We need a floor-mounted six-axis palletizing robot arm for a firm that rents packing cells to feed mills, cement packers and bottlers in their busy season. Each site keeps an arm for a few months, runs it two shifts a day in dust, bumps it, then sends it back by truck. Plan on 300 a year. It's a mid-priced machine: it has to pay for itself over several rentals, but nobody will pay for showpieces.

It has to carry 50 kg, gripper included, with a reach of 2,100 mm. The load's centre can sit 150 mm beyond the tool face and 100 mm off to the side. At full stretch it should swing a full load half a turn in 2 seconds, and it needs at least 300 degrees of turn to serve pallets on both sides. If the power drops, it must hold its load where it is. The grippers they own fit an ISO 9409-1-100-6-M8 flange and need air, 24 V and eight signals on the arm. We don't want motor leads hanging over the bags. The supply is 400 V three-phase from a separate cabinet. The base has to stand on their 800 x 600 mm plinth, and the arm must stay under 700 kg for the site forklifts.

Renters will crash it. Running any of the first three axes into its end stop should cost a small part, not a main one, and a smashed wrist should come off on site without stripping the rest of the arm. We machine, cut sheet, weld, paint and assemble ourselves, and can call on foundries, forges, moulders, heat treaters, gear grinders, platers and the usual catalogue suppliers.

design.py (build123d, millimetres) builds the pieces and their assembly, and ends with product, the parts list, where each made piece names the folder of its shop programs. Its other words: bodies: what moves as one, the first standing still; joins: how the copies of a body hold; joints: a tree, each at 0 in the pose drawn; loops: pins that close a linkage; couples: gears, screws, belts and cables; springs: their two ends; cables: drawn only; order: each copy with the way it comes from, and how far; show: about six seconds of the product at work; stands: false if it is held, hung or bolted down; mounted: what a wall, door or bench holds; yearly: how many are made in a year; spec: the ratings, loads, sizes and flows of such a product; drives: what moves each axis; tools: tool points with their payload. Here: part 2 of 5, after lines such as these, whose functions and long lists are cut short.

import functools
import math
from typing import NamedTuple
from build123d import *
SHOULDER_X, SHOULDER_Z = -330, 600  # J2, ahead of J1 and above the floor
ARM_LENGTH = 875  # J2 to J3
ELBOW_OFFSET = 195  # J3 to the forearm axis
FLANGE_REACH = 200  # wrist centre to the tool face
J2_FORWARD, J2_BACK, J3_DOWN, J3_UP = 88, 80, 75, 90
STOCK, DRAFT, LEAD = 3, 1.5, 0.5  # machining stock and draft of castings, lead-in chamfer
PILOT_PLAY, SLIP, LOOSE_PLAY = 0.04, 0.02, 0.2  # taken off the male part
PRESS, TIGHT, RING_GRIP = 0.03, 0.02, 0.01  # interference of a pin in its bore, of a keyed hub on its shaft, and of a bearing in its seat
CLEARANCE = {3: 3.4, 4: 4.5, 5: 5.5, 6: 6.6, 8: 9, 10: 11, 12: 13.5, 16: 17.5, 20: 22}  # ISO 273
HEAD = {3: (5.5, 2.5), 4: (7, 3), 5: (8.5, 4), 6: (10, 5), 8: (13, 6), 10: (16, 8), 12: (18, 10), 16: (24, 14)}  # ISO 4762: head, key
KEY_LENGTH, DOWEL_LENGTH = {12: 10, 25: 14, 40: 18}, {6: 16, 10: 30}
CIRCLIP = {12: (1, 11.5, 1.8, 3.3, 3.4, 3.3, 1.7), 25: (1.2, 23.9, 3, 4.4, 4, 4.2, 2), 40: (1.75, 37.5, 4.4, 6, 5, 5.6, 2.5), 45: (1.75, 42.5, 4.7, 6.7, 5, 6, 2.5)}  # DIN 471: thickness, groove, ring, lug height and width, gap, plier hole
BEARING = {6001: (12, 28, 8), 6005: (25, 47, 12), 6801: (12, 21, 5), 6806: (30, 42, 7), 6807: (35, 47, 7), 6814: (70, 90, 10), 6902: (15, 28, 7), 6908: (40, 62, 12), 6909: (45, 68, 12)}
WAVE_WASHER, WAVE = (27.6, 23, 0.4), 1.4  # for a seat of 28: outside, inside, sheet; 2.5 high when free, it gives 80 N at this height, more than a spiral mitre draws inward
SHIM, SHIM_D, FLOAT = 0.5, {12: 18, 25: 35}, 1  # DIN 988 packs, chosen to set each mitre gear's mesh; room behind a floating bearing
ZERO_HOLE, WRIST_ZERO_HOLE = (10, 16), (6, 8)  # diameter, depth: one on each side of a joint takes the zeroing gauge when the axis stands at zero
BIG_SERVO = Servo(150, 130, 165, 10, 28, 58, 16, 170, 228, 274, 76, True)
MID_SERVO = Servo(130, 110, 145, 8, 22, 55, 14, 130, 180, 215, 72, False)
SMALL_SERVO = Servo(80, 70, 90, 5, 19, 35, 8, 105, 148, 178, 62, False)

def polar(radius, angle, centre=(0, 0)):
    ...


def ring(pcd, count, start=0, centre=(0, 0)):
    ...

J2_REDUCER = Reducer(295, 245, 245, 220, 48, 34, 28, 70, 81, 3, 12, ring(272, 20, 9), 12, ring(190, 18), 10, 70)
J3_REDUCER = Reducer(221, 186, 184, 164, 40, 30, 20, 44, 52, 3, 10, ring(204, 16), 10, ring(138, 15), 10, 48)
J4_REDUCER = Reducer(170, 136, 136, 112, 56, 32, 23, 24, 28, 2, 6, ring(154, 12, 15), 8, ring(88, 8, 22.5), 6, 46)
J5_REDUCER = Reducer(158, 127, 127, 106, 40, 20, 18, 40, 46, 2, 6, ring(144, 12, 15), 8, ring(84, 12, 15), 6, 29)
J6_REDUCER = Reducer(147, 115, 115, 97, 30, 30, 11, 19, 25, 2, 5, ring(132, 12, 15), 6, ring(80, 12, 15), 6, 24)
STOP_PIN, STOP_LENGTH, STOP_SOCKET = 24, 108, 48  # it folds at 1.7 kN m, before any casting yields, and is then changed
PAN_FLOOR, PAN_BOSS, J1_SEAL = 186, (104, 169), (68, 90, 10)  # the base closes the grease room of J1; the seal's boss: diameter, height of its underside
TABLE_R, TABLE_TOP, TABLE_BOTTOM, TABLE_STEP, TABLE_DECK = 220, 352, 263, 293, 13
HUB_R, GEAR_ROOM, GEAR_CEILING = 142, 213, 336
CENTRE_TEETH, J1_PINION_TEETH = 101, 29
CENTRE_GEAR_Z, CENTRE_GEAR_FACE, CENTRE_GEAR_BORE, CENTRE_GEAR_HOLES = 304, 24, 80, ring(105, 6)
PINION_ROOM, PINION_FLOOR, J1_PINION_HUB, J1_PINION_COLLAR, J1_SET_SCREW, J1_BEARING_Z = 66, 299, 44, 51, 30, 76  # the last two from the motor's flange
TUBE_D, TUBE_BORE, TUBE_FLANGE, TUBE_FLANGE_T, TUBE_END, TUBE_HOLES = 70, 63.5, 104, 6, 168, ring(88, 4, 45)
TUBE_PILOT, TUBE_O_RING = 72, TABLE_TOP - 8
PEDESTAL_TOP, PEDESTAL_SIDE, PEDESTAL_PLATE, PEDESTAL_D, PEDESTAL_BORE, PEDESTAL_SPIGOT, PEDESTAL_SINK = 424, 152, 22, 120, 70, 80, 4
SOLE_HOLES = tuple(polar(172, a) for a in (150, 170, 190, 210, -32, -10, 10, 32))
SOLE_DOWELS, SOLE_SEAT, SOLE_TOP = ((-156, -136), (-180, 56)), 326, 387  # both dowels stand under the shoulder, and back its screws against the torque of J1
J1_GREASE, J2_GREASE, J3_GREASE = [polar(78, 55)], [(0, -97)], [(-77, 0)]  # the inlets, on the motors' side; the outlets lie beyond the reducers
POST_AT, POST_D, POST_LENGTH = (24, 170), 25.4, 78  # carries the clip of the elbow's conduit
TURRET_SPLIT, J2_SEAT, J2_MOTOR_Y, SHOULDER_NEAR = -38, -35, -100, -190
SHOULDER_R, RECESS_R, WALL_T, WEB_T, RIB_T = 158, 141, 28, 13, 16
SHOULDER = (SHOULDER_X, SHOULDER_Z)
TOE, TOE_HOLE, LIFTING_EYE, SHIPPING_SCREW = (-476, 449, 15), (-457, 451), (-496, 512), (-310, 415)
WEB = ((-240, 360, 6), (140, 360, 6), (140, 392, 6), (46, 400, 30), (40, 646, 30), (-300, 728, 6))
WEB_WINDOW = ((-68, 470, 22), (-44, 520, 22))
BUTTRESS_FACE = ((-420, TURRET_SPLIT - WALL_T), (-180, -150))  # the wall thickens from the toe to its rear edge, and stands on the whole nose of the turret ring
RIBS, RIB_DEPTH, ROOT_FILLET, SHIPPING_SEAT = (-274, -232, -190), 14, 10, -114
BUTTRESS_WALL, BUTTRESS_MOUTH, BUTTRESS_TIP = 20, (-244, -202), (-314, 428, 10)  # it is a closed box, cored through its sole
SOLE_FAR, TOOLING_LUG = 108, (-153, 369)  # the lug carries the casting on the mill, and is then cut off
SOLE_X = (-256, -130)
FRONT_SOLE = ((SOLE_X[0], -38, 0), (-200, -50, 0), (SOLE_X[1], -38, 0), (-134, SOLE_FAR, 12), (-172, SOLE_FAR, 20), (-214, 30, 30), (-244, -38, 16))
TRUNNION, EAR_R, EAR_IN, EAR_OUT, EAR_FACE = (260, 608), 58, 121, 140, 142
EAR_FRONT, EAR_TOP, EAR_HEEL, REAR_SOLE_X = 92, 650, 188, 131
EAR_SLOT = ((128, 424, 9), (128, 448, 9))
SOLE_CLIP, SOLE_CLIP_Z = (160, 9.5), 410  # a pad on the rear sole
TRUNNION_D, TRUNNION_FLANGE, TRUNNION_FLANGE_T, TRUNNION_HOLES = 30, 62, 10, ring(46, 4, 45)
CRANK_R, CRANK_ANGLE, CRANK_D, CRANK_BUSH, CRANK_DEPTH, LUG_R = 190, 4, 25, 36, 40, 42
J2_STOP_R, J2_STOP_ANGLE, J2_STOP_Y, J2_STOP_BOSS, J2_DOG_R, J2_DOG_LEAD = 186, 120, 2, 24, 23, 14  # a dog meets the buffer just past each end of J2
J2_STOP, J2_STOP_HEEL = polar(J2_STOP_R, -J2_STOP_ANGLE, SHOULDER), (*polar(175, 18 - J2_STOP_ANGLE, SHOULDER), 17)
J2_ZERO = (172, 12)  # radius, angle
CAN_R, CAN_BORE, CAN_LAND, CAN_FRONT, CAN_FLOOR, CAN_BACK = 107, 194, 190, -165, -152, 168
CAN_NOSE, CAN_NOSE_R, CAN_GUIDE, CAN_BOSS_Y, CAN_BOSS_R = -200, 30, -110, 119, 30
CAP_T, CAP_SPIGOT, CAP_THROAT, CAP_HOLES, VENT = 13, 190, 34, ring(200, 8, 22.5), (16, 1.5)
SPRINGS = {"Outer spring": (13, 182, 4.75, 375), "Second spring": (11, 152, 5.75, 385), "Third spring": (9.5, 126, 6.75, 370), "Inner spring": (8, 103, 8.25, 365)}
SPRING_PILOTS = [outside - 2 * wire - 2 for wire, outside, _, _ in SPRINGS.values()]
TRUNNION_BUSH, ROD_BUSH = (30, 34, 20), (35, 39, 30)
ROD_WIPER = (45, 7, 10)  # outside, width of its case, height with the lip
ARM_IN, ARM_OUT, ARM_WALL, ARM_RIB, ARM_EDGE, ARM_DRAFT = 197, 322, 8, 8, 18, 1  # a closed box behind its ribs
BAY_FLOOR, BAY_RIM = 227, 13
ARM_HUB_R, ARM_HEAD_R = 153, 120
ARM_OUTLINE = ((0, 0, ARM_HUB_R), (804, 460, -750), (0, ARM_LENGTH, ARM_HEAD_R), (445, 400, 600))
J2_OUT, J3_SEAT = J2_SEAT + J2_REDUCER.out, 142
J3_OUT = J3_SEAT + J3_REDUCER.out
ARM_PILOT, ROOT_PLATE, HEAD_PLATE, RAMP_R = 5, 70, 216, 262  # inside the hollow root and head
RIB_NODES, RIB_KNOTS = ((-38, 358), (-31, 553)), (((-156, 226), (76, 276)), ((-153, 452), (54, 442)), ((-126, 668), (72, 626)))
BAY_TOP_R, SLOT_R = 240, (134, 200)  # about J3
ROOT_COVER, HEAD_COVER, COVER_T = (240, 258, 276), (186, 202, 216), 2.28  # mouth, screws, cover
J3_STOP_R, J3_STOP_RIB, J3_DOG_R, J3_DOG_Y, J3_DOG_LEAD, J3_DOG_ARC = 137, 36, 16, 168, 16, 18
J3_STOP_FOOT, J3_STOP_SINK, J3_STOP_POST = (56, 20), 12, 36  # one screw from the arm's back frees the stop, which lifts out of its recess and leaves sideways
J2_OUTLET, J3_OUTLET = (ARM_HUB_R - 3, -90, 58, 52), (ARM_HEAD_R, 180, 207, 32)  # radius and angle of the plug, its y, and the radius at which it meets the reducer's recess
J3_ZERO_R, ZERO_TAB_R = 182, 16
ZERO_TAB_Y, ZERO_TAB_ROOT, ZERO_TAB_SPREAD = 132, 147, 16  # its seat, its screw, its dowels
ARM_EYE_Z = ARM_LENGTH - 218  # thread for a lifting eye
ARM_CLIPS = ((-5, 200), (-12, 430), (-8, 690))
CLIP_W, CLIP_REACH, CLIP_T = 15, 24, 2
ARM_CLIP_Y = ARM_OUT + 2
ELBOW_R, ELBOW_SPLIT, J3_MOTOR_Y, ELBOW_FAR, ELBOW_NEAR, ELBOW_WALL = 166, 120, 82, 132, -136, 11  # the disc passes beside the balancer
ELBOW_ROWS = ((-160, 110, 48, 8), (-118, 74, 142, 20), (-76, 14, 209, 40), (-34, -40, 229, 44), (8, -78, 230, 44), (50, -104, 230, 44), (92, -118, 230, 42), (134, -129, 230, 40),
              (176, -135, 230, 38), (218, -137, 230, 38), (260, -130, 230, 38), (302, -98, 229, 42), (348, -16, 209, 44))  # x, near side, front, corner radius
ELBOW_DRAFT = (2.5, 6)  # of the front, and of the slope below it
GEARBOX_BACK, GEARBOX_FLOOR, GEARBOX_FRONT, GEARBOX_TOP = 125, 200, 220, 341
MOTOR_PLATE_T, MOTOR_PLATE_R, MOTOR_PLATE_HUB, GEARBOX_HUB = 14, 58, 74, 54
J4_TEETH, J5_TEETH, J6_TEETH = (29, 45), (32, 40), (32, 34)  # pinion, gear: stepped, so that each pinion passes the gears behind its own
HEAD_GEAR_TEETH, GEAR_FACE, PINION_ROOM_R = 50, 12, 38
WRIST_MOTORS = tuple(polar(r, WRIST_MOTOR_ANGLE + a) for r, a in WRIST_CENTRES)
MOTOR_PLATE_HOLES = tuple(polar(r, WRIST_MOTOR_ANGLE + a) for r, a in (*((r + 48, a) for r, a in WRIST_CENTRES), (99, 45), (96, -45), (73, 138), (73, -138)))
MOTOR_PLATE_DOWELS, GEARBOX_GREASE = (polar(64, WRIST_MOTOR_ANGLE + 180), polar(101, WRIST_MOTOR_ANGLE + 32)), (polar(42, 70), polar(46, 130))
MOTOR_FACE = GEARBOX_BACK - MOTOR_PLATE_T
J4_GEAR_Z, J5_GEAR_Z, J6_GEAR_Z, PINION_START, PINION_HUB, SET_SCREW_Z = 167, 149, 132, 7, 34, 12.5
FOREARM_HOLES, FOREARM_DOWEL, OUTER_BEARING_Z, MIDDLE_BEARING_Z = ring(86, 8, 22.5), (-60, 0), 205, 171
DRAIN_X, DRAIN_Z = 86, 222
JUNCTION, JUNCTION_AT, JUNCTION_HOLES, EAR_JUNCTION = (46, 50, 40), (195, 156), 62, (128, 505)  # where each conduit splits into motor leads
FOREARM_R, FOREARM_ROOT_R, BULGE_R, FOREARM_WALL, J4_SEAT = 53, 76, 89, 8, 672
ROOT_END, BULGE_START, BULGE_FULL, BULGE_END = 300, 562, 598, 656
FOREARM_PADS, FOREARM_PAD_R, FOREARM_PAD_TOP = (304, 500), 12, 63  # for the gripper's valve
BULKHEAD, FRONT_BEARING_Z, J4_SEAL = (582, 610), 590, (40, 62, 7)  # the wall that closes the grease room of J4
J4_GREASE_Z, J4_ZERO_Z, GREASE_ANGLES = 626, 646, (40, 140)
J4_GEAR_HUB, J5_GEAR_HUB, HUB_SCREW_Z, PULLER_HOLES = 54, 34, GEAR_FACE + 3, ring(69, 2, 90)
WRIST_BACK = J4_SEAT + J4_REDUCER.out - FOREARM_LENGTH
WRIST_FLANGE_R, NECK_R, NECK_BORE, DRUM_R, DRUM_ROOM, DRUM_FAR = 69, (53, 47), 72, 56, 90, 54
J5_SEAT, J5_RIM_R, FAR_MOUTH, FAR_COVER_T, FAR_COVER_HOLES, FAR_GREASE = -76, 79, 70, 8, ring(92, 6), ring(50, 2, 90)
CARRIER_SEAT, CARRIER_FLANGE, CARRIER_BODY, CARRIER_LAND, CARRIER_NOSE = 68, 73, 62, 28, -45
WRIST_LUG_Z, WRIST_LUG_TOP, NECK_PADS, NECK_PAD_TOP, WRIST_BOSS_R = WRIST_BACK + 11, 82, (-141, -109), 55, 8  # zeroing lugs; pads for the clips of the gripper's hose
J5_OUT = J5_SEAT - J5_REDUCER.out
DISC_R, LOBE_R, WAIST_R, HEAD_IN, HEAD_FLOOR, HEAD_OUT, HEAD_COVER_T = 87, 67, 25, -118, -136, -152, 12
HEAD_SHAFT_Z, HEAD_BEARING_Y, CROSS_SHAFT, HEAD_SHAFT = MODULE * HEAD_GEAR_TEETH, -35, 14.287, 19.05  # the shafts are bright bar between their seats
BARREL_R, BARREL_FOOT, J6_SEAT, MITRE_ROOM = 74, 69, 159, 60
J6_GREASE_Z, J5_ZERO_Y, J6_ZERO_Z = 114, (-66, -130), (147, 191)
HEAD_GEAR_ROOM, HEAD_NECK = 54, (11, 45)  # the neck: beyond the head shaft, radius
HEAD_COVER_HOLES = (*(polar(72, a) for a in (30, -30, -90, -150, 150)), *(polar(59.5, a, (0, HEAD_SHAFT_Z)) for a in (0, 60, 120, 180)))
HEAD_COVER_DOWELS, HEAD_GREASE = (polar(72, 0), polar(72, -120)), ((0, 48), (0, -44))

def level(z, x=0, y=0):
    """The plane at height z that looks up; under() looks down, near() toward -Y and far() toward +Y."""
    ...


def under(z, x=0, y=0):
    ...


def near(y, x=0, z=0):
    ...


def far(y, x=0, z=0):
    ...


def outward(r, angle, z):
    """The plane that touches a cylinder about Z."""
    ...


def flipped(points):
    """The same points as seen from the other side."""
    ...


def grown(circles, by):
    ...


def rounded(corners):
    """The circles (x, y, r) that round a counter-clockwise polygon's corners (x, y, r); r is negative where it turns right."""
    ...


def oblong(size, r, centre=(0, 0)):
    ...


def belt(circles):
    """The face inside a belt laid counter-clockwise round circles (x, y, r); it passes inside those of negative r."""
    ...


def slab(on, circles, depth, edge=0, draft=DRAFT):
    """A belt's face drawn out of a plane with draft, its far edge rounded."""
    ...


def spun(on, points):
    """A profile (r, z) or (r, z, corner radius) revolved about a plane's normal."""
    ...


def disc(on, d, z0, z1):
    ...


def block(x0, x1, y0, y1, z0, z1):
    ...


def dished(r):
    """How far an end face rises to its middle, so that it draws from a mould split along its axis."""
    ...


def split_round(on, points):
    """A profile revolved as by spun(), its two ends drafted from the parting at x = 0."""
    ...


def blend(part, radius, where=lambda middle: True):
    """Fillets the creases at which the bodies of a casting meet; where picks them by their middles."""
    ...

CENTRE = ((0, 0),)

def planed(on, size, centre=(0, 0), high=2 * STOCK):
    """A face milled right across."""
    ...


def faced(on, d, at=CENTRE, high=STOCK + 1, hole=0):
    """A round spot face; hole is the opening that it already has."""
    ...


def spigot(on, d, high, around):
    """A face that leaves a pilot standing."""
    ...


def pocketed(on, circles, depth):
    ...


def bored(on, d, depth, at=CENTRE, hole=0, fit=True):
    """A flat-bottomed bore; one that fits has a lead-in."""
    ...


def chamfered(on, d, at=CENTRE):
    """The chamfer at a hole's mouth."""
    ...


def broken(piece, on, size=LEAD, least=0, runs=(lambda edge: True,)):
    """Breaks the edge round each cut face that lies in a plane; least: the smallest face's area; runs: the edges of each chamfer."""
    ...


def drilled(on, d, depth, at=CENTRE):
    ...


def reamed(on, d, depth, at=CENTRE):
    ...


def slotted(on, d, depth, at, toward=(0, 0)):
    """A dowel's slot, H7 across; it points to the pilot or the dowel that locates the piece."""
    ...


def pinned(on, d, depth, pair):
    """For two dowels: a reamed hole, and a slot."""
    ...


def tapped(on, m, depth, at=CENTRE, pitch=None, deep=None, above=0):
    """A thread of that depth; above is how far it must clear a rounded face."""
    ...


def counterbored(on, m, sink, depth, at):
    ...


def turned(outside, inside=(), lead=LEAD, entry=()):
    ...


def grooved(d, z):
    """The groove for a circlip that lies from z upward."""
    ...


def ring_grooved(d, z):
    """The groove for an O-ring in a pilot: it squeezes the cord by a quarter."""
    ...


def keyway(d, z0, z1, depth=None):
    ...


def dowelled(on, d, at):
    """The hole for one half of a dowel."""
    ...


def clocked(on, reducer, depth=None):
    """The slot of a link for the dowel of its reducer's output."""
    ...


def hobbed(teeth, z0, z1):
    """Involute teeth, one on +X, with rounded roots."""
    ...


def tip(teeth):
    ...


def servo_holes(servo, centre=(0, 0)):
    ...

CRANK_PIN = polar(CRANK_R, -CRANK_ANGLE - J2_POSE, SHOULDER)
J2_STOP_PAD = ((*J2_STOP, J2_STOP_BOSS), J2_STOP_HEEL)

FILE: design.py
def wedge(outline, wall=0, face=0):
    """An outline drawn out to the slanted near face of the buttress, with rounded edges; wall and face: what it leaves on each side."""
    (bend, thin), (rear, deep) = BUTTRESS_FACE
    plan = rounded([(2 * bend, 0, 0), (2 * bend, thin + face, 0), (bend, thin + face, 80), (2 * rear - bend, 2 * deep - thin + face, 0), (0, 0, 0)])
    with BuildPart() as body:
        add(slab(near(TURRET_SPLIT - wall), outline, -deep, draft=1))
        add(slab(level(0), plan, 2 * SHOULDER_Z, draft=0), mode=Mode.INTERSECT)
        edges = [edge for side in body.faces() if side.normal_at().Y < -0.5 or wall and side.normal_at().Y > 0.5 for edge in side.edges()]
        fillet([edge for edge in edges if edges.count(edge) == 1], 4 if wall else 6)
    return body.part


def buttress():
    """The wall under the shoulder: thin at the toe, and deep where it stands on the turret ring; its heel takes a screw."""
    low, (front, heel), rear = TABLE_TOP - 5, SOLE_X, BUTTRESS_FACE[1][0]
    foot = rounded([(heel, low, 10), (heel, SOLE_TOP, 10), (rear, SOLE_TOP, ROOT_FILLET), (rear, SHOULDER_Z, 0), (front, low, 0)])[:3]
    outline = ((SHOULDER_X - SHOULDER_R + 16, SHOULDER_Z, 10), TOE, (*J2_STOP, J2_STOP_BOSS + 0.5), (-372, 296, -105), (front + 4, low + 12, 12), *foot, (rear - 10, SHOULDER_Z - 36, 10))
    return wedge(outline)


def buttress_core():
    (front, rear), low, r = BUTTRESS_MOUTH, TABLE_TOP - 30, BUTTRESS_TIP[2]
    shoulder = (*polar(SHOULDER_R + 6, -42, SHOULDER), r)
    return wedge((BUTTRESS_TIP, (front - 30, TABLE_TOP, -30), (front + r, low, r), (rear - r, low, r), shoulder, (*SHOULDER, 6 - SHOULDER_R)), BUTTRESS_WALL, BUTTRESS_WALL + RIB_DEPTH / 2)


def buttress_pocket(left, right):
    """Between two ribs, from the sole up to the shoulder."""
    (bend, thin), (rear, deep) = BUTTRESS_FACE
    x, r = (left + right) / 2, (right - left - RIB_T) / 2
    top, floor = SHOULDER_Z - math.sqrt((SHOULDER_R + r + 10) ** 2 - (x - SHOULDER_X) ** 2), thin + (deep - thin) * (x - bend) / (rear - bend) + RIB_DEPTH
    return slab(near(floor - 2 * RIB_DEPTH), ((x, SOLE_TOP + r, r), (x, top, r)), -2 * RIB_DEPTH, 8, 3)


def front_sole():
    """The wall's foot on the far side; it runs into the wall with a fillet."""
    low, high, edge = TABLE_TOP - 5, SOLE_TOP + 2 * ROOT_FILLET, SOLE_FAR + 2
    fall = (edge - TURRET_SPLIT) * math.tan(math.radians(1))
    section = [(TURRET_SPLIT - 4, SOLE_TOP, 0), (TURRET_SPLIT, low, 0), (edge, low + fall, 0), (edge, SOLE_TOP - fall, 0), (TURRET_SPLIT, SOLE_TOP, ROOT_FILLET), (TURRET_SPLIT, high, 0)]
    return slab(Plane.YZ, rounded(section), SHOULDER_X, draft=0) & slab(level(0), rounded(FRONT_SOLE), SHOULDER_Z, draft=0)


@functools.cache
def turret_shape():
    split_at, low = near(TURRET_SPLIT), TABLE_TOP - 5
    both = lambda outline, y0, y1, edge=0: [slab(split_at, outline, TURRET_SPLIT - y, edge, 1) for y in (y0, y1)]
    ear = (*rounded([(EAR_FRONT, EAR_TOP, 20), (EAR_FRONT, low, 4), (EAR_HEEL, low, 8), (TRUNNION[0] + 40, TRUNNION[1] - 60, 0)])[:3], (*TRUNNION, EAR_R + 2))
    with BuildPart() as turret:
        add(spun(near(0, *SHOULDER), [(0, -J2_SEAT - STOCK), (SHOULDER_R - 6, -J2_SEAT - STOCK), (SHOULDER_R + 1, -TURRET_SPLIT), (SHOULDER_R - 3, -SHOULDER_NEAR, 5), (0, -SHOULDER_NEAR)]))
        add(buttress())
        blend(turret, 6)
        add([buttress_pocket(*pair) for pair in zip(RIBS, RIBS[1:])], mode=Mode.SUBTRACT)
        add(slab(near(SHIPPING_SEAT + 20, *SHIPPING_SCREW), [(0, 0, 15)], 20 + STOCK, 1.5, 2))
        add(slab(split_at, rounded(WEB), WEB_T, 3))
        add(slab(split_at, ((*LIFTING_EYE, 17), (LIFTING_EYE[0] + 40, LIFTING_EYE[1] + 22, 24)), 18, 3))
        add(front_sole())
        add(slab(split_at, J2_STOP_PAD, TURRET_SPLIT - J2_STOP_Y - STOCK))
        add(slab(far(SOLE_FAR - 12, *TOOLING_LUG), [(0, 0, 14)], EAR_FACE + STOCK - SOLE_FAR + 12))
        add(both(ear, -EAR_OUT, EAR_OUT, 3))
        for side in (1, -1):
            add(slab(near(side * (EAR_OUT - 1), *TRUNNION), [(0, 0, 42)], -side * (EAR_FACE + STOCK - EAR_OUT + 1), draft=20))
        add(slab(near(1 - EAR_OUT), oblong((56, 84), 10, EAR_JUNCTION), 5, draft=20))
        blend(turret, 3.5, lambda p: abs(p.Y) > EAR_OUT - 0.1 and p.X > 0)
        add(spun(near(0, *SHOULDER), [(0, STOCK - J2_MOTOR_Y), (RECESS_R - 3, STOCK - J2_MOTOR_Y, 14), (RECESS_R, -SHOULDER_NEAR - 3), (RECESS_R + 4, 1 - SHOULDER_NEAR), (0, 1 - SHOULDER_NEAR)]), mode=Mode.SUBTRACT)
        add(spun(far(J2_SEAT, *SHOULDER), [(0, -STOCK - J2_REDUCER.back + 2), (J2_REDUCER.pilot / 2 - STOCK - 1.5, -STOCK - J2_REDUCER.back + 2, 4), (J2_REDUCER.pilot / 2 - STOCK, STOCK + 1), (0, STOCK + 1)]), mode=Mode.SUBTRACT)
        add(slab(near(TURRET_SPLIT + 1), WEB_WINDOW, WEB_T + 2, draft=-3), mode=Mode.SUBTRACT)
        add(slab(near(-EAR_OUT - 1), EAR_SLOT, -12, 2, 5), mode=Mode.SUBTRACT)
    return turret.part


def turret_core():
    """Forms the gap between the balancer's ears, down to the rear sole."""
    outline = rounded([(EAR_FRONT - 30, SOLE_TOP + 20, 8), (EAR_HEEL + 60, SOLE_TOP - 4, 8), (TRUNNION[0] + 110, TRUNNION[1], 30), (TRUNNION[0] + 60, EAR_TOP + 60, 30), (EAR_FRONT - 30, EAR_TOP + 40, 8)])
    with BuildPart() as core:
        add([slab(near(TURRET_SPLIT), outline, TURRET_SPLIT - y, 5, 1) for y in (-EAR_IN, EAR_IN)])
        for y0, y1 in ((-EAR_IN + 4, TURRET_SPLIT - WEB_T), (TURRET_SPLIT, EAR_IN - 4)):  # leaves the J1 screws free
            add(block(EAR_FRONT - 20, REAR_SOLE_X, y0, y1, TABLE_TOP - 6, SOLE_TOP + 30))
        add(slab(level(SOLE_TOP - 2), [(*SOLE_CLIP, 16), (SOLE_CLIP[0], SOLE_CLIP[1] - CLIP_REACH, 16)], SOLE_CLIP_Z - SOLE_TOP + 2, 2, 8), mode=Mode.SUBTRACT)
    return core.part


def make_turret():
    seat, motor = far(J2_SEAT, *SHOULDER), near(J2_MOTOR_Y, *SHOULDER)
    with BuildPart() as turret:
        add(turret_shape())
        add([turret_core(), buttress_core()], mode=Mode.SUBTRACT)
        planed(under(TABLE_TOP), (500, 320), (-30, 8))
        tapped(under(TABLE_TOP), 16, 54, flipped(SOLE_HOLES))
        pinned(under(TABLE_TOP), 10, 17, flipped(SOLE_DOWELS))
        faced(seat, 2 * SHOULDER_R - 8, hole=J2_REDUCER.pilot - 10)
        bored(seat, J2_REDUCER.pilot, J2_REDUCER.back + 4)
        tapped(seat, 12, 25, J2_REDUCER.case_holes)
        faced(far(SOLE_FAR + 2, *TOOLING_LUG), 32, high=EAR_FACE + STOCK - SOLE_FAR)
        pocketed(far(J2_STOP_Y + STOCK + 1), [(x, -z, r + 1) for x, z, r in J2_STOP_PAD], STOCK + 1)
        bored(far(J2_STOP_Y, *J2_STOP), STOP_PIN, STOP_SOCKET)
        faced(motor, 220)
        bored(seat.offset(-J2_REDUCER.back - 4), BIG_SERVO.pilot, J2_SEAT - J2_MOTOR_Y - J2_REDUCER.back - 3)
        chamfered(motor, BIG_SERVO.pilot)
        tapped(motor, 10, 18, servo_holes(BIG_SERVO))
        tapped(motor, 10, 33, J2_GREASE, 1)
        for face in (near(-EAR_FACE, *TRUNNION), far(EAR_FACE, *TRUNNION)):
            faced(face, 88)
            bored(face, TRUNNION_D, EAR_FACE - EAR_IN + 1)
            tapped(face, 6, 14, TRUNNION_HOLES)
        pocketed(near(-EAR_OUT - 5), oblong((60, 88), 10, EAR_JUNCTION), 4)
        tapped(near(-EAR_OUT - 1, *EAR_JUNCTION), 6, 13, [(0, side * JUNCTION_HOLES / 2) for side in (1, -1)])
        drilled(far(TURRET_SPLIT), 16, WALL_T, flipped([LIFTING_EYE]))
        drilled(far(TURRET_SPLIT), 12, WALL_T + 2, flipped([TOE_HOLE]))
        bored(far(TURRET_SPLIT), 34, WALL_T + 2, flipped([CRANK_PIN]), fit=False)  # the crank pin goes in through it
        reamed(far(TURRET_SPLIT), ZERO_HOLE[0], WEB_T + 1, flipped([polar(*J2_ZERO, SHOULDER)]))
        bored(near(SHIPPING_SEAT - STOCK), 32, STOCK, [SHIPPING_SCREW], fit=False)
        tapped(near(SHIPPING_SEAT), 16, 24, [SHIPPING_SCREW])
        tapped(level(SOLE_CLIP_Z), 6, 13, [SOLE_CLIP])
        for face in (far(SOLE_FAR + 2), far(J2_STOP_Y), near(SHIPPING_SEAT)):
            broken(turret, face)
    return turret.part


@functools.cache
def balancer_housing_shape():
    with BuildPart() as can:
        add(spun(Plane.XY, [(0, CAN_NOSE - STOCK - dished(CAN_NOSE_R)), (CAN_NOSE_R, CAN_NOSE - STOCK), (CAN_NOSE_R, CAN_FRONT - 6, 12), (CAN_R, CAN_FRONT + 3, 14), (CAN_R, CAN_BACK + 2), (0, CAN_BACK + 2 + dished(CAN_R))]))
        add([slab(near(side * 90), [(0, 0, CAN_BOSS_R + 2)], -side * (CAN_BOSS_Y + STOCK - 90), draft=5) for side in (1, -1)])
        blend(can, 5, lambda p: abs(p.Z) < 50)
    return can.part


def balancer_housing_core():
    r, land, guide, throat = CAN_BORE / 2, CAN_LAND / 2, ROD_BUSH[1] / 2 - STOCK, CAP_SPIGOT / 2 - STOCK
    inner, outer, ledge = SPRING_PILOTS[-1] / 2 - 1, SPRINGS["Outer spring"][1] / 2 + 2, CAN_FLOOR + 6  # the springs stand in a channel of the floor
    return spun(Plane.XY, [(0, CAN_NOSE - 46), (guide, CAN_NOSE - 45), (guide, CAN_GUIDE), (CAN_NOSE_R, CAN_GUIDE, 3), (CAN_NOSE_R + 2, ledge, 5), (inner, ledge, 3), (inner, CAN_FLOOR, 2), (outer, CAN_FLOOR, 2), (outer, ledge), (r, ledge + 10),
                           (r, -50), (land, -35), (land, 35), (r, 50), (r, CAN_BACK - 40), (throat, CAN_BACK - 25), (throat, CAN_BACK + 60), (0, CAN_BACK + 60 + dished(r))])


def make_balancer_housing():
    with BuildPart() as can:
        add(balancer_housing_shape())
        add(balancer_housing_core(), mode=Mode.SUBTRACT)
        faced(level(CAN_BACK), 2 * CAN_R + 4, high=2 * STOCK, hole=CAP_SPIGOT - 8)
        bored(level(CAN_BACK), CAP_SPIGOT, CAP_THROAT, hole=CAP_SPIGOT - 8)
        tapped(level(CAN_BACK), 5, 12, CAP_HOLES)
        faced(under(CAN_NOSE), 2 * CAN_NOSE_R + 4, high=2 * STOCK)
        bored(under(CAN_NOSE), *ROD_WIPER[:2])
        bored(under(CAN_NOSE + ROD_WIPER[1]), ROD_BUSH[1], CAN_GUIDE - CAN_NOSE - ROD_WIPER[1] + 1)
        for face in (near(-CAN_BOSS_Y), far(CAN_BOSS_Y)):
            faced(face, 2 * CAN_BOSS_R + 4)
            bored(face, TRUNNION_BUSH[1], TRUNNION_BUSH[2])
    return can.part


CRANK = polar(CRANK_R, -CRANK_ANGLE)
ARM_J3_STOP, ARM_OUTLETS = (0, ARM_LENGTH - J3_STOP_R), ((0, J2_OUTLET), (ARM_LENGTH, J3_OUTLET))
J2_DOGS = (-J2_STOP_ANGLE - J2_FORWARD - J2_DOG_LEAD, -J2_STOP_ANGLE + J2_BACK + J2_DOG_LEAD)


def rib_bays():
    """The outlines of the pockets between the lower arm's ribs."""
    with BuildSketch() as bays:
        add(belt(grown(ARM_OUTLINE, -BAY_RIM)))
        Circle(RAMP_R + 6, mode=Mode.SUBTRACT)
        with Locations((0, ARM_LENGTH)):
            Circle(BAY_TOP_R, mode=Mode.SUBTRACT)
        for node, low, high in zip(RIB_NODES, RIB_KNOTS, RIB_KNOTS[1:]):
            for end in (*low, *high, (node[0] - 140, node[1] - 6), (node[0] + 140, node[1] + 6)):
                add(belt(((*node, ARM_RIB / 2), (*end, ARM_RIB / 2))), mode=Mode.SUBTRACT)
    with BuildSketch() as slots:
        with Locations((0, ARM_LENGTH)):
            Circle(SLOT_R[1])
            Circle(SLOT_R[0], mode=Mode.SUBTRACT)
        add(belt(grown(ARM_OUTLINE, -ARM_RIB)), mode=Mode.INTERSECT)
        add(belt(((*ARM_J3_STOP, J3_STOP_RIB), (0, ARM_LENGTH - BAY_TOP_R, 4))), mode=Mode.SUBTRACT)
    return [face for face in (*bays.faces(), *slots.faces()) if face.area > 900]


def bay(face):
    """A pocket with draft and round corners, from the straightened sides of its outline."""
    corners = [edge @ t for edge in face.outer_wire().order_edges() for t in ((0, 0.5) if edge.length > 110 and edge.geom_type == GeomType.CIRCLE else (0,))]
    corners = [p for k, p in enumerate(corners) if (p - corners[k - 1]).length > 12]
    if sum(a.cross(b).Z for a, b in zip(corners, corners[1:] + corners[:1])) < 0:
        corners.reverse()
    return slab(near(ARM_IN - 8), rounded([(p.X, p.Y, 7) for p in corners]), ARM_IN - 8 - BAY_FLOOR, 4)


def crank_pocket():
    """Lightens the lug that carries the balancer's pin."""
    return slab(near(ARM_IN + 1), rounded([(ARM_HUB_R + 4, -62, 8), (CRANK[0] + 36, CRANK[1], 22), (ARM_HUB_R + 4, 34, 8)]), ARM_IN - 116, 4, 2)


@functools.cache
def lower_arm_shape():
    inner, rim = near(ARM_IN), J2_OUT - ARM_PILOT - STOCK
    ramp = spun(far(0), [(0, rim), (ARM_HUB_R + 4, rim), (ARM_HUB_R + 12, ROOT_PLATE + 6, 30), (RAMP_R - 2, ARM_IN + 0.5, 30), (RAMP_R + 30, ARM_IN + 0.5), (RAMP_R + 30, ARM_OUT), (0, ARM_OUT)])
    with BuildPart() as arm:
        add(slab(inner, ARM_OUTLINE, ARM_IN - ARM_OUT, ARM_EDGE, ARM_DRAFT))
        add(slab(inner, ARM_OUTLINE, ARM_IN - rim) & ramp)
        add(slab(inner, ((0, 0, ARM_HUB_R - 1), (*CRANK, LUG_R + 3)), ARM_IN - rim))
        add([slab(inner, ((*polar(J2_STOP_R, a), J2_DOG_R), (*polar(130, a + lean), J2_DOG_R)), ARM_IN - rim - 4, 3) for a, lean in zip(J2_DOGS, (-5, 5))])
        add(slab(near(ARM_IN + 1, 0, ARM_LENGTH), [(0, 0, 100)], ARM_IN + 1 - J3_OUT + ARM_PILOT + STOCK, draft=15))
        for z, cover in ((0, ROOT_COVER), (ARM_LENGTH, HEAD_COVER)):
            add(slab(far(ARM_OUT - 6, 0, z), [(0, 0, cover[2] / 2 + 3)], 6 + 2 + STOCK, draft=12))
        blend(arm, 6, lambda p: p.Y > ARM_OUT - 3 or p.Z > ARM_LENGTH / 2)
        add([slab(far(ARM_OUT - 1, *at), [(0, 0, 18)], ARM_CLIP_Y - ARM_OUT + 1, draft=20) for at in ARM_CLIPS])
        add([bay(face) for face in rib_bays()], mode=Mode.SUBTRACT)
        add(crank_pocket(), mode=Mode.SUBTRACT)
    return arm.part


@functools.cache
def lower_arm_core():
    """One hollow from the root to the head, with a print in each cover's mouth."""
    inside, deck, ceiling = grown(ARM_OUTLINE, -ARM_WALL), BAY_FLOOR + ARM_WALL, ARM_OUT - ARM_WALL
    with BuildPart() as core:
        add([slab(near(ARM_IN), inside, ARM_IN - ceiling, ARM_EDGE - ARM_WALL, ARM_DRAFT), slab(near(ARM_IN), inside, ARM_IN - ROOT_PLATE)])
        add(spun(far(0), [(0, ROOT_PLATE + STOCK), (ARM_HUB_R - 4, ROOT_PLATE + STOCK, 10), (RAMP_R - 18, ARM_IN, 20), (RAMP_R - 16, deck, 14), (2 * ARM_LENGTH, deck), (2 * ARM_LENGTH, ARM_OUT), (0, ARM_OUT)]), mode=Mode.INTERSECT)
        add(slab(near(deck + 1, 0, ARM_LENGTH), [(0, 0, ARM_HEAD_R - 2 * ARM_WALL)], deck + 1 - HEAD_PLATE - STOCK, 6, 30))
        add(spun(far(0, *ARM_J3_STOP), [(0, deck - 1), (J3_STOP_POST / 2 + 6, deck - 1), (J3_STOP_POST / 2, deck + 6, 8), (J3_STOP_POST / 2, ceiling - 6, 8), (J3_STOP_POST / 2 + 6, ceiling + 1), (0, ceiling + 1)]), mode=Mode.SUBTRACT)
        add(slab(near(ceiling + 1, 0, ARM_EYE_Z), [(0, 0, 22)], 24, 4, 20), mode=Mode.SUBTRACT)
        for z, cover in ((0, ROOT_COVER), (ARM_LENGTH, HEAD_COVER)):
            add(slab(far(ceiling - 6, 0, z), [(0, 0, cover[0] / 2)], 70, draft=2))
    return core.part


def outlet_plane(z, outlet):
    r, angle, y, _ = outlet
    (x, up), (dx, dz) = polar(r, angle, (0, z)), polar(1, angle)
    return Plane((x, y, up), (0, 1, 0), (dx, 0, dz))


def cover_holes(cover):
    return ring(cover[1], 6, 0)


def make_lower_arm():
    with BuildPart() as arm:
        add(lower_arm_shape())
        add(lower_arm_core(), mode=Mode.SUBTRACT)
        pocketed(near(J2_OUT - ARM_PILOT - STOCK - 1), ((0, 0, ARM_HUB_R + 6), (*CRANK, LUG_R + 4)), STOCK + 1)
        faced(near(J3_OUT - ARM_PILOT, 0, ARM_LENGTH), 204)
        for z, face, plate, reducer, cover in ((0, J2_OUT, ROOT_PLATE, J2_REDUCER, ROOT_COVER), (ARM_LENGTH, J3_OUT, HEAD_PLATE, J3_REDUCER, HEAD_COVER)):
            bored(near(face - ARM_PILOT, 0, z), reducer.out_d, ARM_PILOT)
            drilled(near(face, 0, z), CLEARANCE[reducer.out_m], plate - face + STOCK + 1, flipped(reducer.out_holes))
            clocked(near(face, 0, z), reducer)
            faced(far(plate, 0, z), 2 * math.hypot(*reducer.out_holes[0]) + HEAD[reducer.out_m][0] + 4)
            faced(far(ARM_OUT + 2, 0, z), cover[2] + 8, hole=cover[0] - 4)
            tapped(far(ARM_OUT + 2, 0, z), 6, ARM_WALL + 6, cover_holes(cover))
        bored(near(J2_OUT - ARM_PILOT, *CRANK), CRANK_BUSH, CRANK_DEPTH)
        tapped(near(J2_OUT - ARM_PILOT + CRANK_DEPTH, *CRANK), 10, 24)
        bored(near(ARM_IN, *ARM_J3_STOP), J3_STOP_FOOT[0], J3_STOP_SINK)
        counterbored(far(ARM_OUT, *ARM_J3_STOP), 12, 14, ARM_OUT - ARM_IN - J3_STOP_SINK + 1, CENTRE)
        for (z, outlet), face in zip(ARM_OUTLETS, (J2_OUT, J3_OUT)):
            r, angle, y, inner = outlet
            drilled(near(face, 0, z), 6, y - face - 1, [polar(inner, angle)])
            tapped(outlet_plane(z, outlet), 10, 12, pitch=1, deep=r - inner + 7, above=2)
        reamed(near(J2_OUT - ARM_PILOT), *ZERO_HOLE, [polar(*J2_ZERO)])
        reamed(near(ARM_IN, 0, ARM_LENGTH - J3_ZERO_R), *ZERO_HOLE)
        tapped(far(ARM_OUT, 0, ARM_EYE_Z), 12, 22)
        tapped(far(ARM_CLIP_Y), 6, 15, flipped(ARM_CLIPS))
        for face in (near(J2_OUT - ARM_PILOT), near(J3_OUT - ARM_PILOT), far(ARM_OUT + 2)):
            broken(arm, face, least=2000)  # the clips' pads stay as cast
    return arm.part


GEARBOX_ROOM = tuple((*WRIST_MOTORS[k], PINION_ROOM_R) for k in (2, 1, 0)) + ((0, 0, GEARBOX_HUB),)
ZERO_TAB_DOWELS = tuple((-ZERO_TAB_ROOT, side * ZERO_TAB_SPREAD) for side in (-1, 1))
ZERO_TAB = ((-J3_ZERO_R, 0, ZERO_TAB_R), *((*at, 9) for at in ZERO_TAB_DOWELS))
J3_DOGS = [[(*polar(J3_STOP_R, 180 + side * (limit + J3_DOG_LEAD + a)), J3_DOG_R + 1) for a in (0, J3_DOG_ARC)] for side, limit in ((-1, J3_UP), (1, J3_DOWN))]

def elbow_body(rows, wall=0):
    """The gear case and the wall that carries it, flowing through its rows; the back is trimmed afterwards."""
    with BuildPart() as body:
        for (x, y, front, r), below, above in zip(rows, rows[:1] + rows, rows[1:] + rows[-1:]):
            slope = (above[1] - below[1]) / (above[0] - below[0])  # the near wall is taken square to the skin
            y, front, far_side = y + wall * math.hypot(1, slope), front - wall, ELBOW_FAR - 1.5 * wall
            lean = math.tan(math.radians(ELBOW_DRAFT[front < 200 and not wall]))
            parting = [] if wall else [(ELBOW_SPLIT, front, 0)]
            with BuildSketch(Plane.YZ.offset(x)):
                add(belt(rounded([(y, 0, 0), (far_side, 0, 0), (far_side, front - lean * abs(far_side - ELBOW_SPLIT), 7), *parting, (y, front - lean * (ELBOW_SPLIT - y), r - wall)])))
        loft()
    return body.part


@functools.cache
def elbow_housing_shape():
    split_at, back, top = near(ELBOW_SPLIT), GEARBOX_BACK - 5.5, GEARBOX_TOP
    side = (*rounded([(0, back, 0), (top, back, 10), (top, 2 * back, 0), (-156, 2 * back, 0)])[1:], (*polar(back + 20, 160), 19), (0, 0, -back))
    with BuildPart() as housing:
        add([slab(split_at, side, ELBOW_SPLIT - y, draft=1) for y in (ELBOW_NEAR - 6, ELBOW_FAR + 2)])
        add(elbow_body(ELBOW_ROWS), mode=Mode.INTERSECT)
        add(spun(far(0), [(0, J3_MOTOR_Y - STOCK), (94, J3_MOTOR_Y - STOCK, 6), (104, ELBOW_SPLIT - 10, 8), (ELBOW_R - 4, ELBOW_SPLIT - 8, 6), (ELBOW_R, ELBOW_SPLIT - 1), (ELBOW_R, ELBOW_SPLIT + 1), (ELBOW_R - 1, J3_SEAT - 6, 8), (122, J3_SEAT - 4, 6), (115, J3_SEAT + STOCK, 2),
                          (J3_REDUCER.pilot / 2 - STOCK, J3_SEAT + STOCK), (J3_REDUCER.pilot / 2 - STOCK - 1.5, J3_SEAT - J3_REDUCER.back - 1, 4), (0, J3_SEAT - J3_REDUCER.back - 1)]))
        add([slab(far(J3_SEAT - 12), dog, J3_DOG_Y - J3_SEAT + 12, 3, 2) for dog in J3_DOGS])
        add(slab(near(ELBOW_NEAR + 14), oblong((92, 62), 14, (JUNCTION_AT[0], JUNCTION_AT[1] + 1)), 18, draft=10))
    return housing.part


def elbow_housing_core():
    """The gear case and the hollow below it, with a wall between them."""
    mouth = GEARBOX_BACK - 25
    side_view = lambda x0, x1, z0, z1: slab(near(ELBOW_FAR), oblong((x1 - x0, z1 - z0), 6, ((x0 + x1) / 2, (z0 + z1) / 2)), ELBOW_FAR - ELBOW_NEAR - 20, draft=0)
    with BuildPart() as core:
        add([side_view(-66, 56, GEARBOX_BACK + 5, GEARBOX_FRONT + 20), side_view(68, GEARBOX_TOP - 20, GEARBOX_BACK + 24, GEARBOX_FLOOR - STOCK)])
        add(slab(level(mouth), oblong((92, 250), 14, (6, -76)), 50, draft=0))
        add(elbow_body(ELBOW_ROWS[2:], ELBOW_WALL), mode=Mode.INTERSECT)
        add(slab(level(mouth, ELBOW_OFFSET), GEARBOX_ROOM, GEARBOX_FLOOR - STOCK - 4 - mouth, draft=0))
    return core.part


def motor_plate_outline():
    return tuple((*WRIST_MOTORS[k], MOTOR_PLATE_R) for k in (2, 1, 0)) + ((0, 0, MOTOR_PLATE_HUB),)


def make_elbow_housing():
    back, front, seat, motor = under(GEARBOX_BACK, ELBOW_OFFSET), level(GEARBOX_FRONT, ELBOW_OFFSET), far(J3_SEAT), near(J3_MOTOR_Y)
    with BuildPart() as housing:
        add(elbow_housing_shape())
        add(elbow_housing_core(), mode=Mode.SUBTRACT)
        faced(seat, 236, hole=J3_REDUCER.pilot - 10)
        bored(seat, J3_REDUCER.pilot, J3_REDUCER.back + 4)
        tapped(seat, 10, 23, J3_REDUCER.case_holes)
        faced(motor, 180)
        bored(seat.offset(-J3_REDUCER.back - 4), MID_SERVO.pilot, J3_SEAT - J3_MOTOR_Y - J3_REDUCER.back - 3)
        chamfered(motor, MID_SERVO.pilot)
        tapped(motor, 8, 18, servo_holes(MID_SERVO))
        tapped(motor, 10, 29, J3_GREASE, 1)
        pocketed(seat.offset(STOCK), grown(ZERO_TAB, 2), J3_SEAT + STOCK - ZERO_TAB_Y)
        tapped(far(ZERO_TAB_Y, -ZERO_TAB_ROOT), 6, 13)
        reamed(far(ZERO_TAB_Y), 6, 12, ZERO_TAB_DOWELS)
        pocketed(near(ELBOW_NEAR - 5), oblong((96, 68), 10, JUNCTION_AT), 4)
        tapped(near(ELBOW_NEAR - 1, *JUNCTION_AT), 6, 15, [(side * JUNCTION_HOLES / 2, 0) for side in (1, -1)])
        pocketed(back.offset(6), [(x, -y, r + 1) for x, y, r in motor_plate_outline()[::-1]], 6)
        tapped(back, 8, 18, flipped(MOTOR_PLATE_HOLES))
        reamed(back, 6, 10, flipped(MOTOR_PLATE_DOWELS))
        faced(under(GEARBOX_FLOOR, ELBOW_OFFSET), 2 * GEARBOX_HUB - 3, high=STOCK + 5)
        faced(under(GEARBOX_FLOOR, ELBOW_OFFSET), BEARING[6806][1] + 3, flipped(WRIST_MOTORS[:1]), STOCK + 2)
        bored(under(GEARBOX_FLOOR, ELBOW_OFFSET), BEARING[6806][1], BEARING[6806][2] + FLOAT, flipped(WRIST_MOTORS[:1]))
        faced(front, 2 * FOREARM_ROOT_R + 6, high=3 * STOCK + 1)
        bored(front, BEARING[6908][1], GEARBOX_FRONT - OUTER_BEARING_Z)
        bored(level(OUTER_BEARING_Z, ELBOW_OFFSET), 56, OUTER_BEARING_Z - GEARBOX_FLOOR + 1, fit=False)
        drilled(front, CLEARANCE[10], GEARBOX_FRONT - GEARBOX_FLOOR + 1, FOREARM_HOLES)
        dowelled(front, 6, FOREARM_DOWEL)
        faced(level(DRAIN_Z, DRAIN_X), 24, high=2 * STOCK)
        tapped(level(DRAIN_Z, DRAIN_X), 10, 12, pitch=1, deep=DRAIN_Z - GEARBOX_FLOOR + STOCK + 1)
    return housing.part


FOREARM_START = OUTER_BEARING_Z + BEARING[6908][2]


@functools.cache
def forearm_shape():
    start, end = FOREARM_START - STOCK - 1.5, J4_SEAT + STOCK + 1.5
    with BuildPart() as forearm:
        add(split_round(Plane.XY, [(0, start), (FOREARM_ROOT_R, start), (FOREARM_ROOT_R, GEARBOX_FRONT + 26, 14), (FOREARM_R + 8, ROOT_END - 32, 50), (FOREARM_R, ROOT_END, 90), (FOREARM_R, BULGE_START + 6, 22), (BULGE_R, BULGE_FULL - 4, 14),
                                   (BULGE_R, BULGE_END, 6), (J4_REDUCER.flange_d / 2 - 1, BULGE_END + 6, 3), (J4_REDUCER.flange_d / 2 - 1, end), (0, end)]))
        add([slab(outward(FOREARM_R - 4, 0, z), [(0, 0, FOREARM_PAD_R + 2)], FOREARM_PAD_TOP - FOREARM_R + 4, 1.5, 8) for z in FOREARM_PADS])
        blend(forearm, 3, lambda p: start + 9 < p.Z < end - 9)
    return forearm.part


def forearm_core():
    r, mouth, (back, front) = FOREARM_R - FOREARM_WALL, J4_REDUCER.pilot / 2 - STOCK, BULKHEAD
    return split_round(Plane.XY, [(0, FOREARM_START - 55), (24, FOREARM_START - 55), (24, GEARBOX_FRONT + 12), (r, ROOT_END - 16, 30), (r, back, 10), (24, back, 3), (24, front + STOCK, 3), (mouth, front + STOCK, 5),
                                  (mouth, J4_SEAT + 55), (0, J4_SEAT + 55)])


def make_forearm():
    with BuildPart() as forearm:
        add(forearm_shape())
        add(forearm_core(), mode=Mode.SUBTRACT)
        faced(under(FOREARM_START), 2 * FOREARM_ROOT_R + 4, high=2 * STOCK, hole=46)
        spigot(under(GEARBOX_FRONT), BEARING[6908][1] - PILOT_PLAY, GEARBOX_FRONT - FOREARM_START, 2 * FOREARM_ROOT_R + 4)
        bored(under(FOREARM_START), 55, 26, hole=46, fit=False)
        tapped(under(GEARBOX_FRONT), 10, 23, FOREARM_HOLES)
        slotted(under(GEARBOX_FRONT), 6, DOWEL_LENGTH[6] / 2 + 1, FOREARM_DOWEL)
        faced(level(J4_SEAT), 2 * BULGE_R, high=2 * STOCK, hole=J4_REDUCER.pilot - 8)
        bored(level(J4_SEAT), J4_REDUCER.pilot, J4_REDUCER.back + 4, hole=J4_REDUCER.pilot - 8)
        faced(level(BULKHEAD[1]), J4_SEAL[1] + 12, hole=46)
        bored(level(BULKHEAD[1]), J4_SEAL[1], BULKHEAD[1] - FRONT_BEARING_Z + FLOAT, hole=46)
        bored(level(FRONT_BEARING_Z - FLOAT), 55, FRONT_BEARING_Z - BULKHEAD[0], hole=46, fit=False)
        tapped(level(J4_SEAT), 6, 15, J4_REDUCER.case_holes)
        for angle in GREASE_ANGLES:
            tapped(outward(BULGE_R, angle, J4_GREASE_Z), 10, 12, pitch=1, deep=BULGE_R - J4_REDUCER.pilot / 2 + STOCK + 2)
        for z in FOREARM_PADS:
            tapped(outward(FOREARM_PAD_TOP, 0, z), 8, 11)
        reamed(outward(BULGE_R, 0, J4_ZERO_Z), *WRIST_ZERO_HOLE)
    return forearm.part


WRIST_RIM = WRIST_BACK - 3


@functools.cache
def wrist_body_shape():
    with BuildPart() as body:
        add(split_round(Plane.XY, [(0, WRIST_RIM - 4), (WRIST_FLANGE_R, WRIST_RIM - 4), (WRIST_FLANGE_R, WRIST_BACK + 12, 4), (NECK_R[0], WRIST_BACK + 16, 12), (NECK_R[1], -60), (NECK_R[1] - 8, 0), (0, 0)]))
        add(split_round(far(0), [(0, J5_SEAT - 4), (J5_RIM_R, J5_SEAT - 4), (J5_RIM_R, J5_SEAT + 23, 4), (DRUM_R, J5_SEAT + 34, 6), (DRUM_R, DRUM_FAR + 4), (0, DRUM_FAR + 4)]))
        blend(body, 2)
        add([slab(outward(NECK_R[0] - 4, a, WRIST_LUG_Z), [(0, 0, WRIST_BOSS_R + 1)], WRIST_LUG_TOP - NECK_R[0] + 4, 1.5, 2) for a in (0, 180)])
        add([slab(outward(NECK_R[1], 180, z), [(0, 0, WRIST_BOSS_R + 1)], NECK_PAD_TOP + STOCK - NECK_R[1], 1.5, 8) for z in NECK_PADS])
    return body.part


def wrist_body_core():
    seat, mouth, room = CARRIER_SEAT / 2 - STOCK, FAR_MOUTH / 2 - STOCK, DRUM_ROOM / 2
    pilot, floor = J5_REDUCER.pilot / 2 - STOCK, J5_SEAT + J5_REDUCER.back + 2 - STOCK
    with BuildPart() as core:
        add(split_round(Plane.XY, [(0, WRIST_RIM - 45), (seat, WRIST_RIM - 45), (seat, WRIST_BACK + CARRIER_LAND), (NECK_BORE / 2, WRIST_BACK + CARRIER_LAND + 6), (NECK_BORE / 2, 0), (0, 0)]))
        add(split_round(far(0), [(0, J5_SEAT - 45), (pilot, J5_SEAT - 45), (pilot, floor, 3), (room + 1, floor), (room, 40, 3), (mouth, 40), (mouth, DRUM_FAR + 45), (0, DRUM_FAR + 45)]))
    return core.part


def make_wrist_body():
    with BuildPart() as body:
        add(wrist_body_shape())
        add(wrist_body_core(), mode=Mode.SUBTRACT)
        faced(under(WRIST_RIM), 2 * WRIST_FLANGE_R + 4, high=2 * STOCK, hole=CARRIER_SEAT - 8)
        bored(under(WRIST_RIM), J4_REDUCER.out_d, WRIST_BACK - WRIST_RIM, hole=CARRIER_SEAT - 8)
        bored(under(WRIST_BACK), CARRIER_FLANGE + 1, 3, hole=CARRIER_SEAT - 8, fit=False)
        bored(under(WRIST_BACK + 3), CARRIER_SEAT, CARRIER_LAND + 2, hole=CARRIER_SEAT - 8)
        tapped(under(WRIST_BACK), 8, 18, J4_REDUCER.out_holes)
        clocked(under(WRIST_BACK), J4_REDUCER)
        faced(near(J5_SEAT), 2 * J5_RIM_R + 4, high=2 * STOCK, hole=J5_REDUCER.pilot - 10)
        bored(near(J5_SEAT), J5_REDUCER.pilot, J5_REDUCER.back + 2, hole=DRUM_ROOM - 2)
        tapped(near(J5_SEAT), 6, 14, J5_REDUCER.case_holes)
        faced(far(DRUM_FAR), 2 * DRUM_R + 4, high=2 * STOCK, hole=FAR_MOUTH - 8)
        bored(far(DRUM_FAR), FAR_MOUTH, 15, hole=FAR_MOUTH - 8)
        tapped(far(DRUM_FAR), 5, 9.5, FAR_COVER_HOLES)
        for z in NECK_PADS:
            faced(outward(NECK_PAD_TOP, 180, z), 3 * WRIST_BOSS_R)
            tapped(outward(NECK_PAD_TOP, 180, z), 6, 12)
        for face in (outward(NECK_PAD_TOP, 180, 0), near(J5_SEAT), far(DRUM_FAR)):
            broken(body, face)
        reamed(outward(WRIST_LUG_TOP, 0, WRIST_LUG_Z), *WRIST_ZERO_HOLE)
        reamed(Plane.YZ.offset(J5_RIM_R), *WRIST_ZERO_HOLE, [(J5_ZERO_Y[0], 0)])
    return body.part


HEAD_GEAR_POCKET = ((0, 0, HEAD_GEAR_ROOM), (0, HEAD_SHAFT_Z, HEAD_GEAR_ROOM))
J6_FLOOR = J6_SEAT - J6_REDUCER.back - 2


def head_outline(inset=0):
    waist = (DISC_R + WAIST_R - 20, HEAD_SHAFT_Z * 0.68)
    return grown(((0, 0, DISC_R), (*waist, -WAIST_R), (0, HEAD_SHAFT_Z, LOBE_R), (-waist[0], waist[1], -WAIST_R)), -inset)


@functools.cache
def head_shape():
    middle, neck_z = Plane((0, 0, 0), (0, 1, 0), (1, 0, 0)), HEAD_SHAFT_Z + HEAD_NECK[0]
    drawn = lambda y0, y1, z0, z1: Part([slab(middle, oblong((y1 - y0, z1 - z0), 4, ((y0 + y1) / 2, (z0 + z1) / 2)), way * (DISC_R + 2)) for way in (1, -1)]).fuse()
    with BuildPart() as head:
        add(drawn(HEAD_OUT - 4.5, HEAD_IN - 1, -DISC_R - 10, FLANGE_REACH) & slab(near(HEAD_IN + 2), head_outline(), HEAD_IN - HEAD_OUT + 8, draft=0))
        add(drawn(HEAD_OUT, -10, J5_RIM_R + 3, FLANGE_REACH) & disc(near(0, 0, neck_z), 2 * HEAD_NECK[1], 22, 5 - HEAD_IN))
        blend(head, 6)
        add(split_round(far(HEAD_IN), [(0, -2 * STOCK), (J5_REDUCER.out_d / 2 + 2, -2 * STOCK), (J5_REDUCER.out_d / 2 + 2, STOCK), (0, STOCK)]))
        add(split_round(Plane.XY, [(0, BARREL_FOOT), (34, BARREL_FOOT, 10), (BARREL_R, BARREL_FOOT + 35, 10), (BARREL_R, J6_SEAT + 5), (0, J6_SEAT + 5)]))
    return head.part


def head_core():
    room, pilot, step = MITRE_ROOM / 2 - STOCK, J6_REDUCER.pilot / 2 - STOCK, J6_FLOOR + STOCK
    neck, floor = HEAD_NECK[1] - 19, BARREL_R + 4
    with BuildPart() as core:
        add(split_round(Plane.XY, [(0, HEAD_SHAFT_Z - 19), (room, HEAD_SHAFT_Z - 19, 4), (room, step), (pilot, step, 3), (pilot, J6_SEAT + 80), (0, J6_SEAT + 80)]))
        add(split_round(near(0, 0, HEAD_SHAFT_Z + HEAD_NECK[0] + 4), [(0, floor), (neck, floor, 6), (neck, 20 - HEAD_OUT), (0, 20 - HEAD_OUT)]))
        add(disc(near(0, 0, HEAD_SHAFT_Z), 19, 10, floor + 10))
        add(slab(near(HEAD_FLOOR - STOCK), grown(HEAD_GEAR_POCKET, -STOCK), 60, draft=0) & Part([slab(Plane.YZ, oblong((200, 400), 4, (HEAD_OUT + 60, 0)), way * 60) for way in (1, -1)]).fuse())
    return core.part


def make_head():
    face = near(HEAD_OUT)
    with BuildPart() as head:
        add(head_shape())
        add(head_core(), mode=Mode.SUBTRACT)
        planed(face, (2 * DISC_R + 4, 2 * DISC_R + HEAD_SHAFT_Z - 12), (0, HEAD_SHAFT_Z / 2 - 9))
        pocketed(face, HEAD_GEAR_POCKET, HEAD_FLOOR - HEAD_OUT)
        tapped(face, 5, 12, HEAD_COVER_HOLES)
        reamed(face, 6, 10, HEAD_COVER_DOWELS)
        counterbored(near(HEAD_FLOOR), 8, 8, 22, J5_REDUCER.out_holes)
        drilled(near(HEAD_FLOOR), 18, 22)
        bored(near(HEAD_FLOOR, 0, HEAD_SHAFT_Z), BEARING[6902][1], HEAD_BEARING_Y + WAVE - HEAD_FLOOR)
        bored(near(HEAD_BEARING_Y + WAVE, 0, HEAD_SHAFT_Z), WAVE_WASHER[1], 12, fit=False)
        faced(far(HEAD_IN), J5_REDUCER.out_d + 6)
        bored(far(HEAD_IN), J5_REDUCER.out_d, HEAD_IN - J5_OUT)
        clocked(far(J5_OUT), J5_REDUCER, J5_OUT - HEAD_FLOOR + 0.5)
        faced(level(J6_SEAT), 2 * BARREL_R + 4, high=2 * STOCK, hole=J6_REDUCER.pilot - 8)
        bored(level(J6_SEAT), J6_REDUCER.pilot, J6_SEAT - J6_FLOOR, hole=MITRE_ROOM - 8)
        bored(level(J6_FLOOR), MITRE_ROOM, J6_FLOOR - HEAD_SHAFT_Z + 23, fit=False)
        tapped(level(J6_SEAT), 5, 12, J6_REDUCER.case_holes)
        for angle in GREASE_ANGLES:
            tapped(outward(BARREL_R, angle, J6_GREASE_Z), 10, 12, pitch=1, deep=BARREL_R - MITRE_ROOM / 2 + 2)
        reamed(Plane.YZ.offset(DISC_R), *WRIST_ZERO_HOLE, [(J5_ZERO_Y[1], 0)])
        reamed(outward(BARREL_R, 180, J6_ZERO_Z[0]), *WRIST_ZERO_HOLE)
        broken(head, face)
        broken(head, level(J6_SEAT))
    return head.part


# ================================================================ pieces from bar, tube, plate and sheet
def housing_seat(number):
    """The bore that grips a bearing's outer ring, and its depth."""
    return BEARING[number][1] - RING_GRIP, BEARING[number][2]


def make_cable_tube():
    """The base's lip seal runs on its lower end."""
    end, seat, pilot = (z - TABLE_TOP for z in (TUBE_END, CENTRE_GEAR_Z + 10, GEAR_CEILING))
    with BuildPart() as tube:
        turned([(J1_SEAL[0], end, seat), (TUBE_D, seat, pilot), (TUBE_PILOT - PILOT_PLAY, pilot, 0), (TUBE_FLANGE, 0, TUBE_FLANGE_T)], [(TUBE_BORE, end, TUBE_FLANGE_T)], 1)
        ring_grooved(TUBE_PILOT, TUBE_O_RING - TABLE_TOP)
        drilled(level(TUBE_FLANGE_T), CLEARANCE[6], TUBE_FLANGE_T + 1, TUBE_HOLES)
    return tube.part


def make_clip_post():
    with BuildPart() as post:
        turned([(POST_D, 0, POST_LENGTH)])
        drilled(level(POST_LENGTH), CLEARANCE[6], POST_LENGTH + 1)
    return post.part


def make_centre_gear():
    seat, width = housing_seat(6814)
    with BuildPart() as gear:
        turned([(tip(CENTRE_TEETH), 0, CENTRE_GEAR_FACE)], [(CENTRE_GEAR_BORE, 0, CENTRE_GEAR_FACE - width), (seat, CENTRE_GEAR_FACE - width, CENTRE_GEAR_FACE)])
        drilled(level(CENTRE_GEAR_FACE), CLEARANCE[6], CENTRE_GEAR_FACE + 1, CENTRE_GEAR_HOLES)
        drilled(level(CENTRE_GEAR_FACE), 22, CENTRE_GEAR_FACE + 1, ring(150, 6, 30))  # let the grease through
        hobbed(CENTRE_TEETH, 0, CENTRE_GEAR_FACE)
    return gear.part


def set_screw_plane(hub, z):
    return outward(hub / 2, 90, z)


def pinion(teeth, steps, bore, m, screw_z, clip=None):
    """A pinion on a sleeve, in its motor's frame: keyed, and locked by a set screw. The largest step has the teeth."""
    hub, end = steps[0][0], steps[-1][2]
    with BuildPart() as gear:
        turned(steps, [(bore, PINION_START, end)])
        if clip:
            grooved(*clip)
        tapped(set_screw_plane(hub, screw_z), m, (hub - bore) / 2 + 3)
        keyway(bore, PINION_START, end)
        hobbed(teeth, *max(steps)[1:])
    return gear.part


J1_PINION_CLIP = (BEARING[6909][0], J1_BEARING_Z - CIRCLIP[45][0])


def make_j1_pinion():
    """It runs in a bearing of its own, next to the teeth."""
    seat, _, width = BEARING[6909]
    end = PEDESTAL_TOP - CENTRE_GEAR_Z + 2
    start, shoulder, teeth = J1_BEARING_Z - 6, J1_BEARING_Z + width, end - CENTRE_GEAR_FACE - 4
    steps = [(J1_PINION_HUB, PINION_START, start), (seat, start, shoulder), (J1_PINION_COLLAR, shoulder, teeth), (tip(J1_PINION_TEETH), teeth, end)]
    return pinion(J1_PINION_TEETH, steps, BIG_SERVO.shaft, 8, J1_SET_SCREW, J1_PINION_CLIP)


def wrist_pinion(teeth, gear_z, nose=None):
    """nose: the bearing that carries its far end in the gear case's floor."""
    start, end, floor = gear_z - 1 - MOTOR_FACE, gear_z + GEAR_FACE + 1 - MOTOR_FACE, GEARBOX_FLOOR - MOTOR_FACE
    steps = [(PINION_HUB, PINION_START, start), (tip(teeth), start, end)]
    if nose:
        steps += [(PINION_HUB, end, floor), (nose[0], floor, floor + nose[2])]
    return pinion(teeth, steps, SMALL_SERVO.shaft, 5, SET_SCREW_Z)


def make_j4_pinion():
    return wrist_pinion(J4_TEETH[0], J4_GEAR_Z, BEARING[6806])


def make_j5_pinion():
    return wrist_pinion(J5_TEETH[0], J5_GEAR_Z)


def make_j6_pinion():
    return wrist_pinion(J6_TEETH[0], J6_GEAR_Z)


def spur_gear(teeth, bore, hub, length, locked=False):
    """Keyed; locked: a set screw holds it along its shaft."""
    with BuildPart() as gear:
        turned([(tip(teeth), 0, GEAR_FACE), (hub, GEAR_FACE, length)], [(bore, 0, length)])
        if locked:
            tapped(set_screw_plane(hub, HUB_SCREW_Z), 4, (hub - bore) / 2 + 2)
        keyway(bore, 0, length)
        hobbed(teeth, 0, GEAR_FACE)
    return gear.part
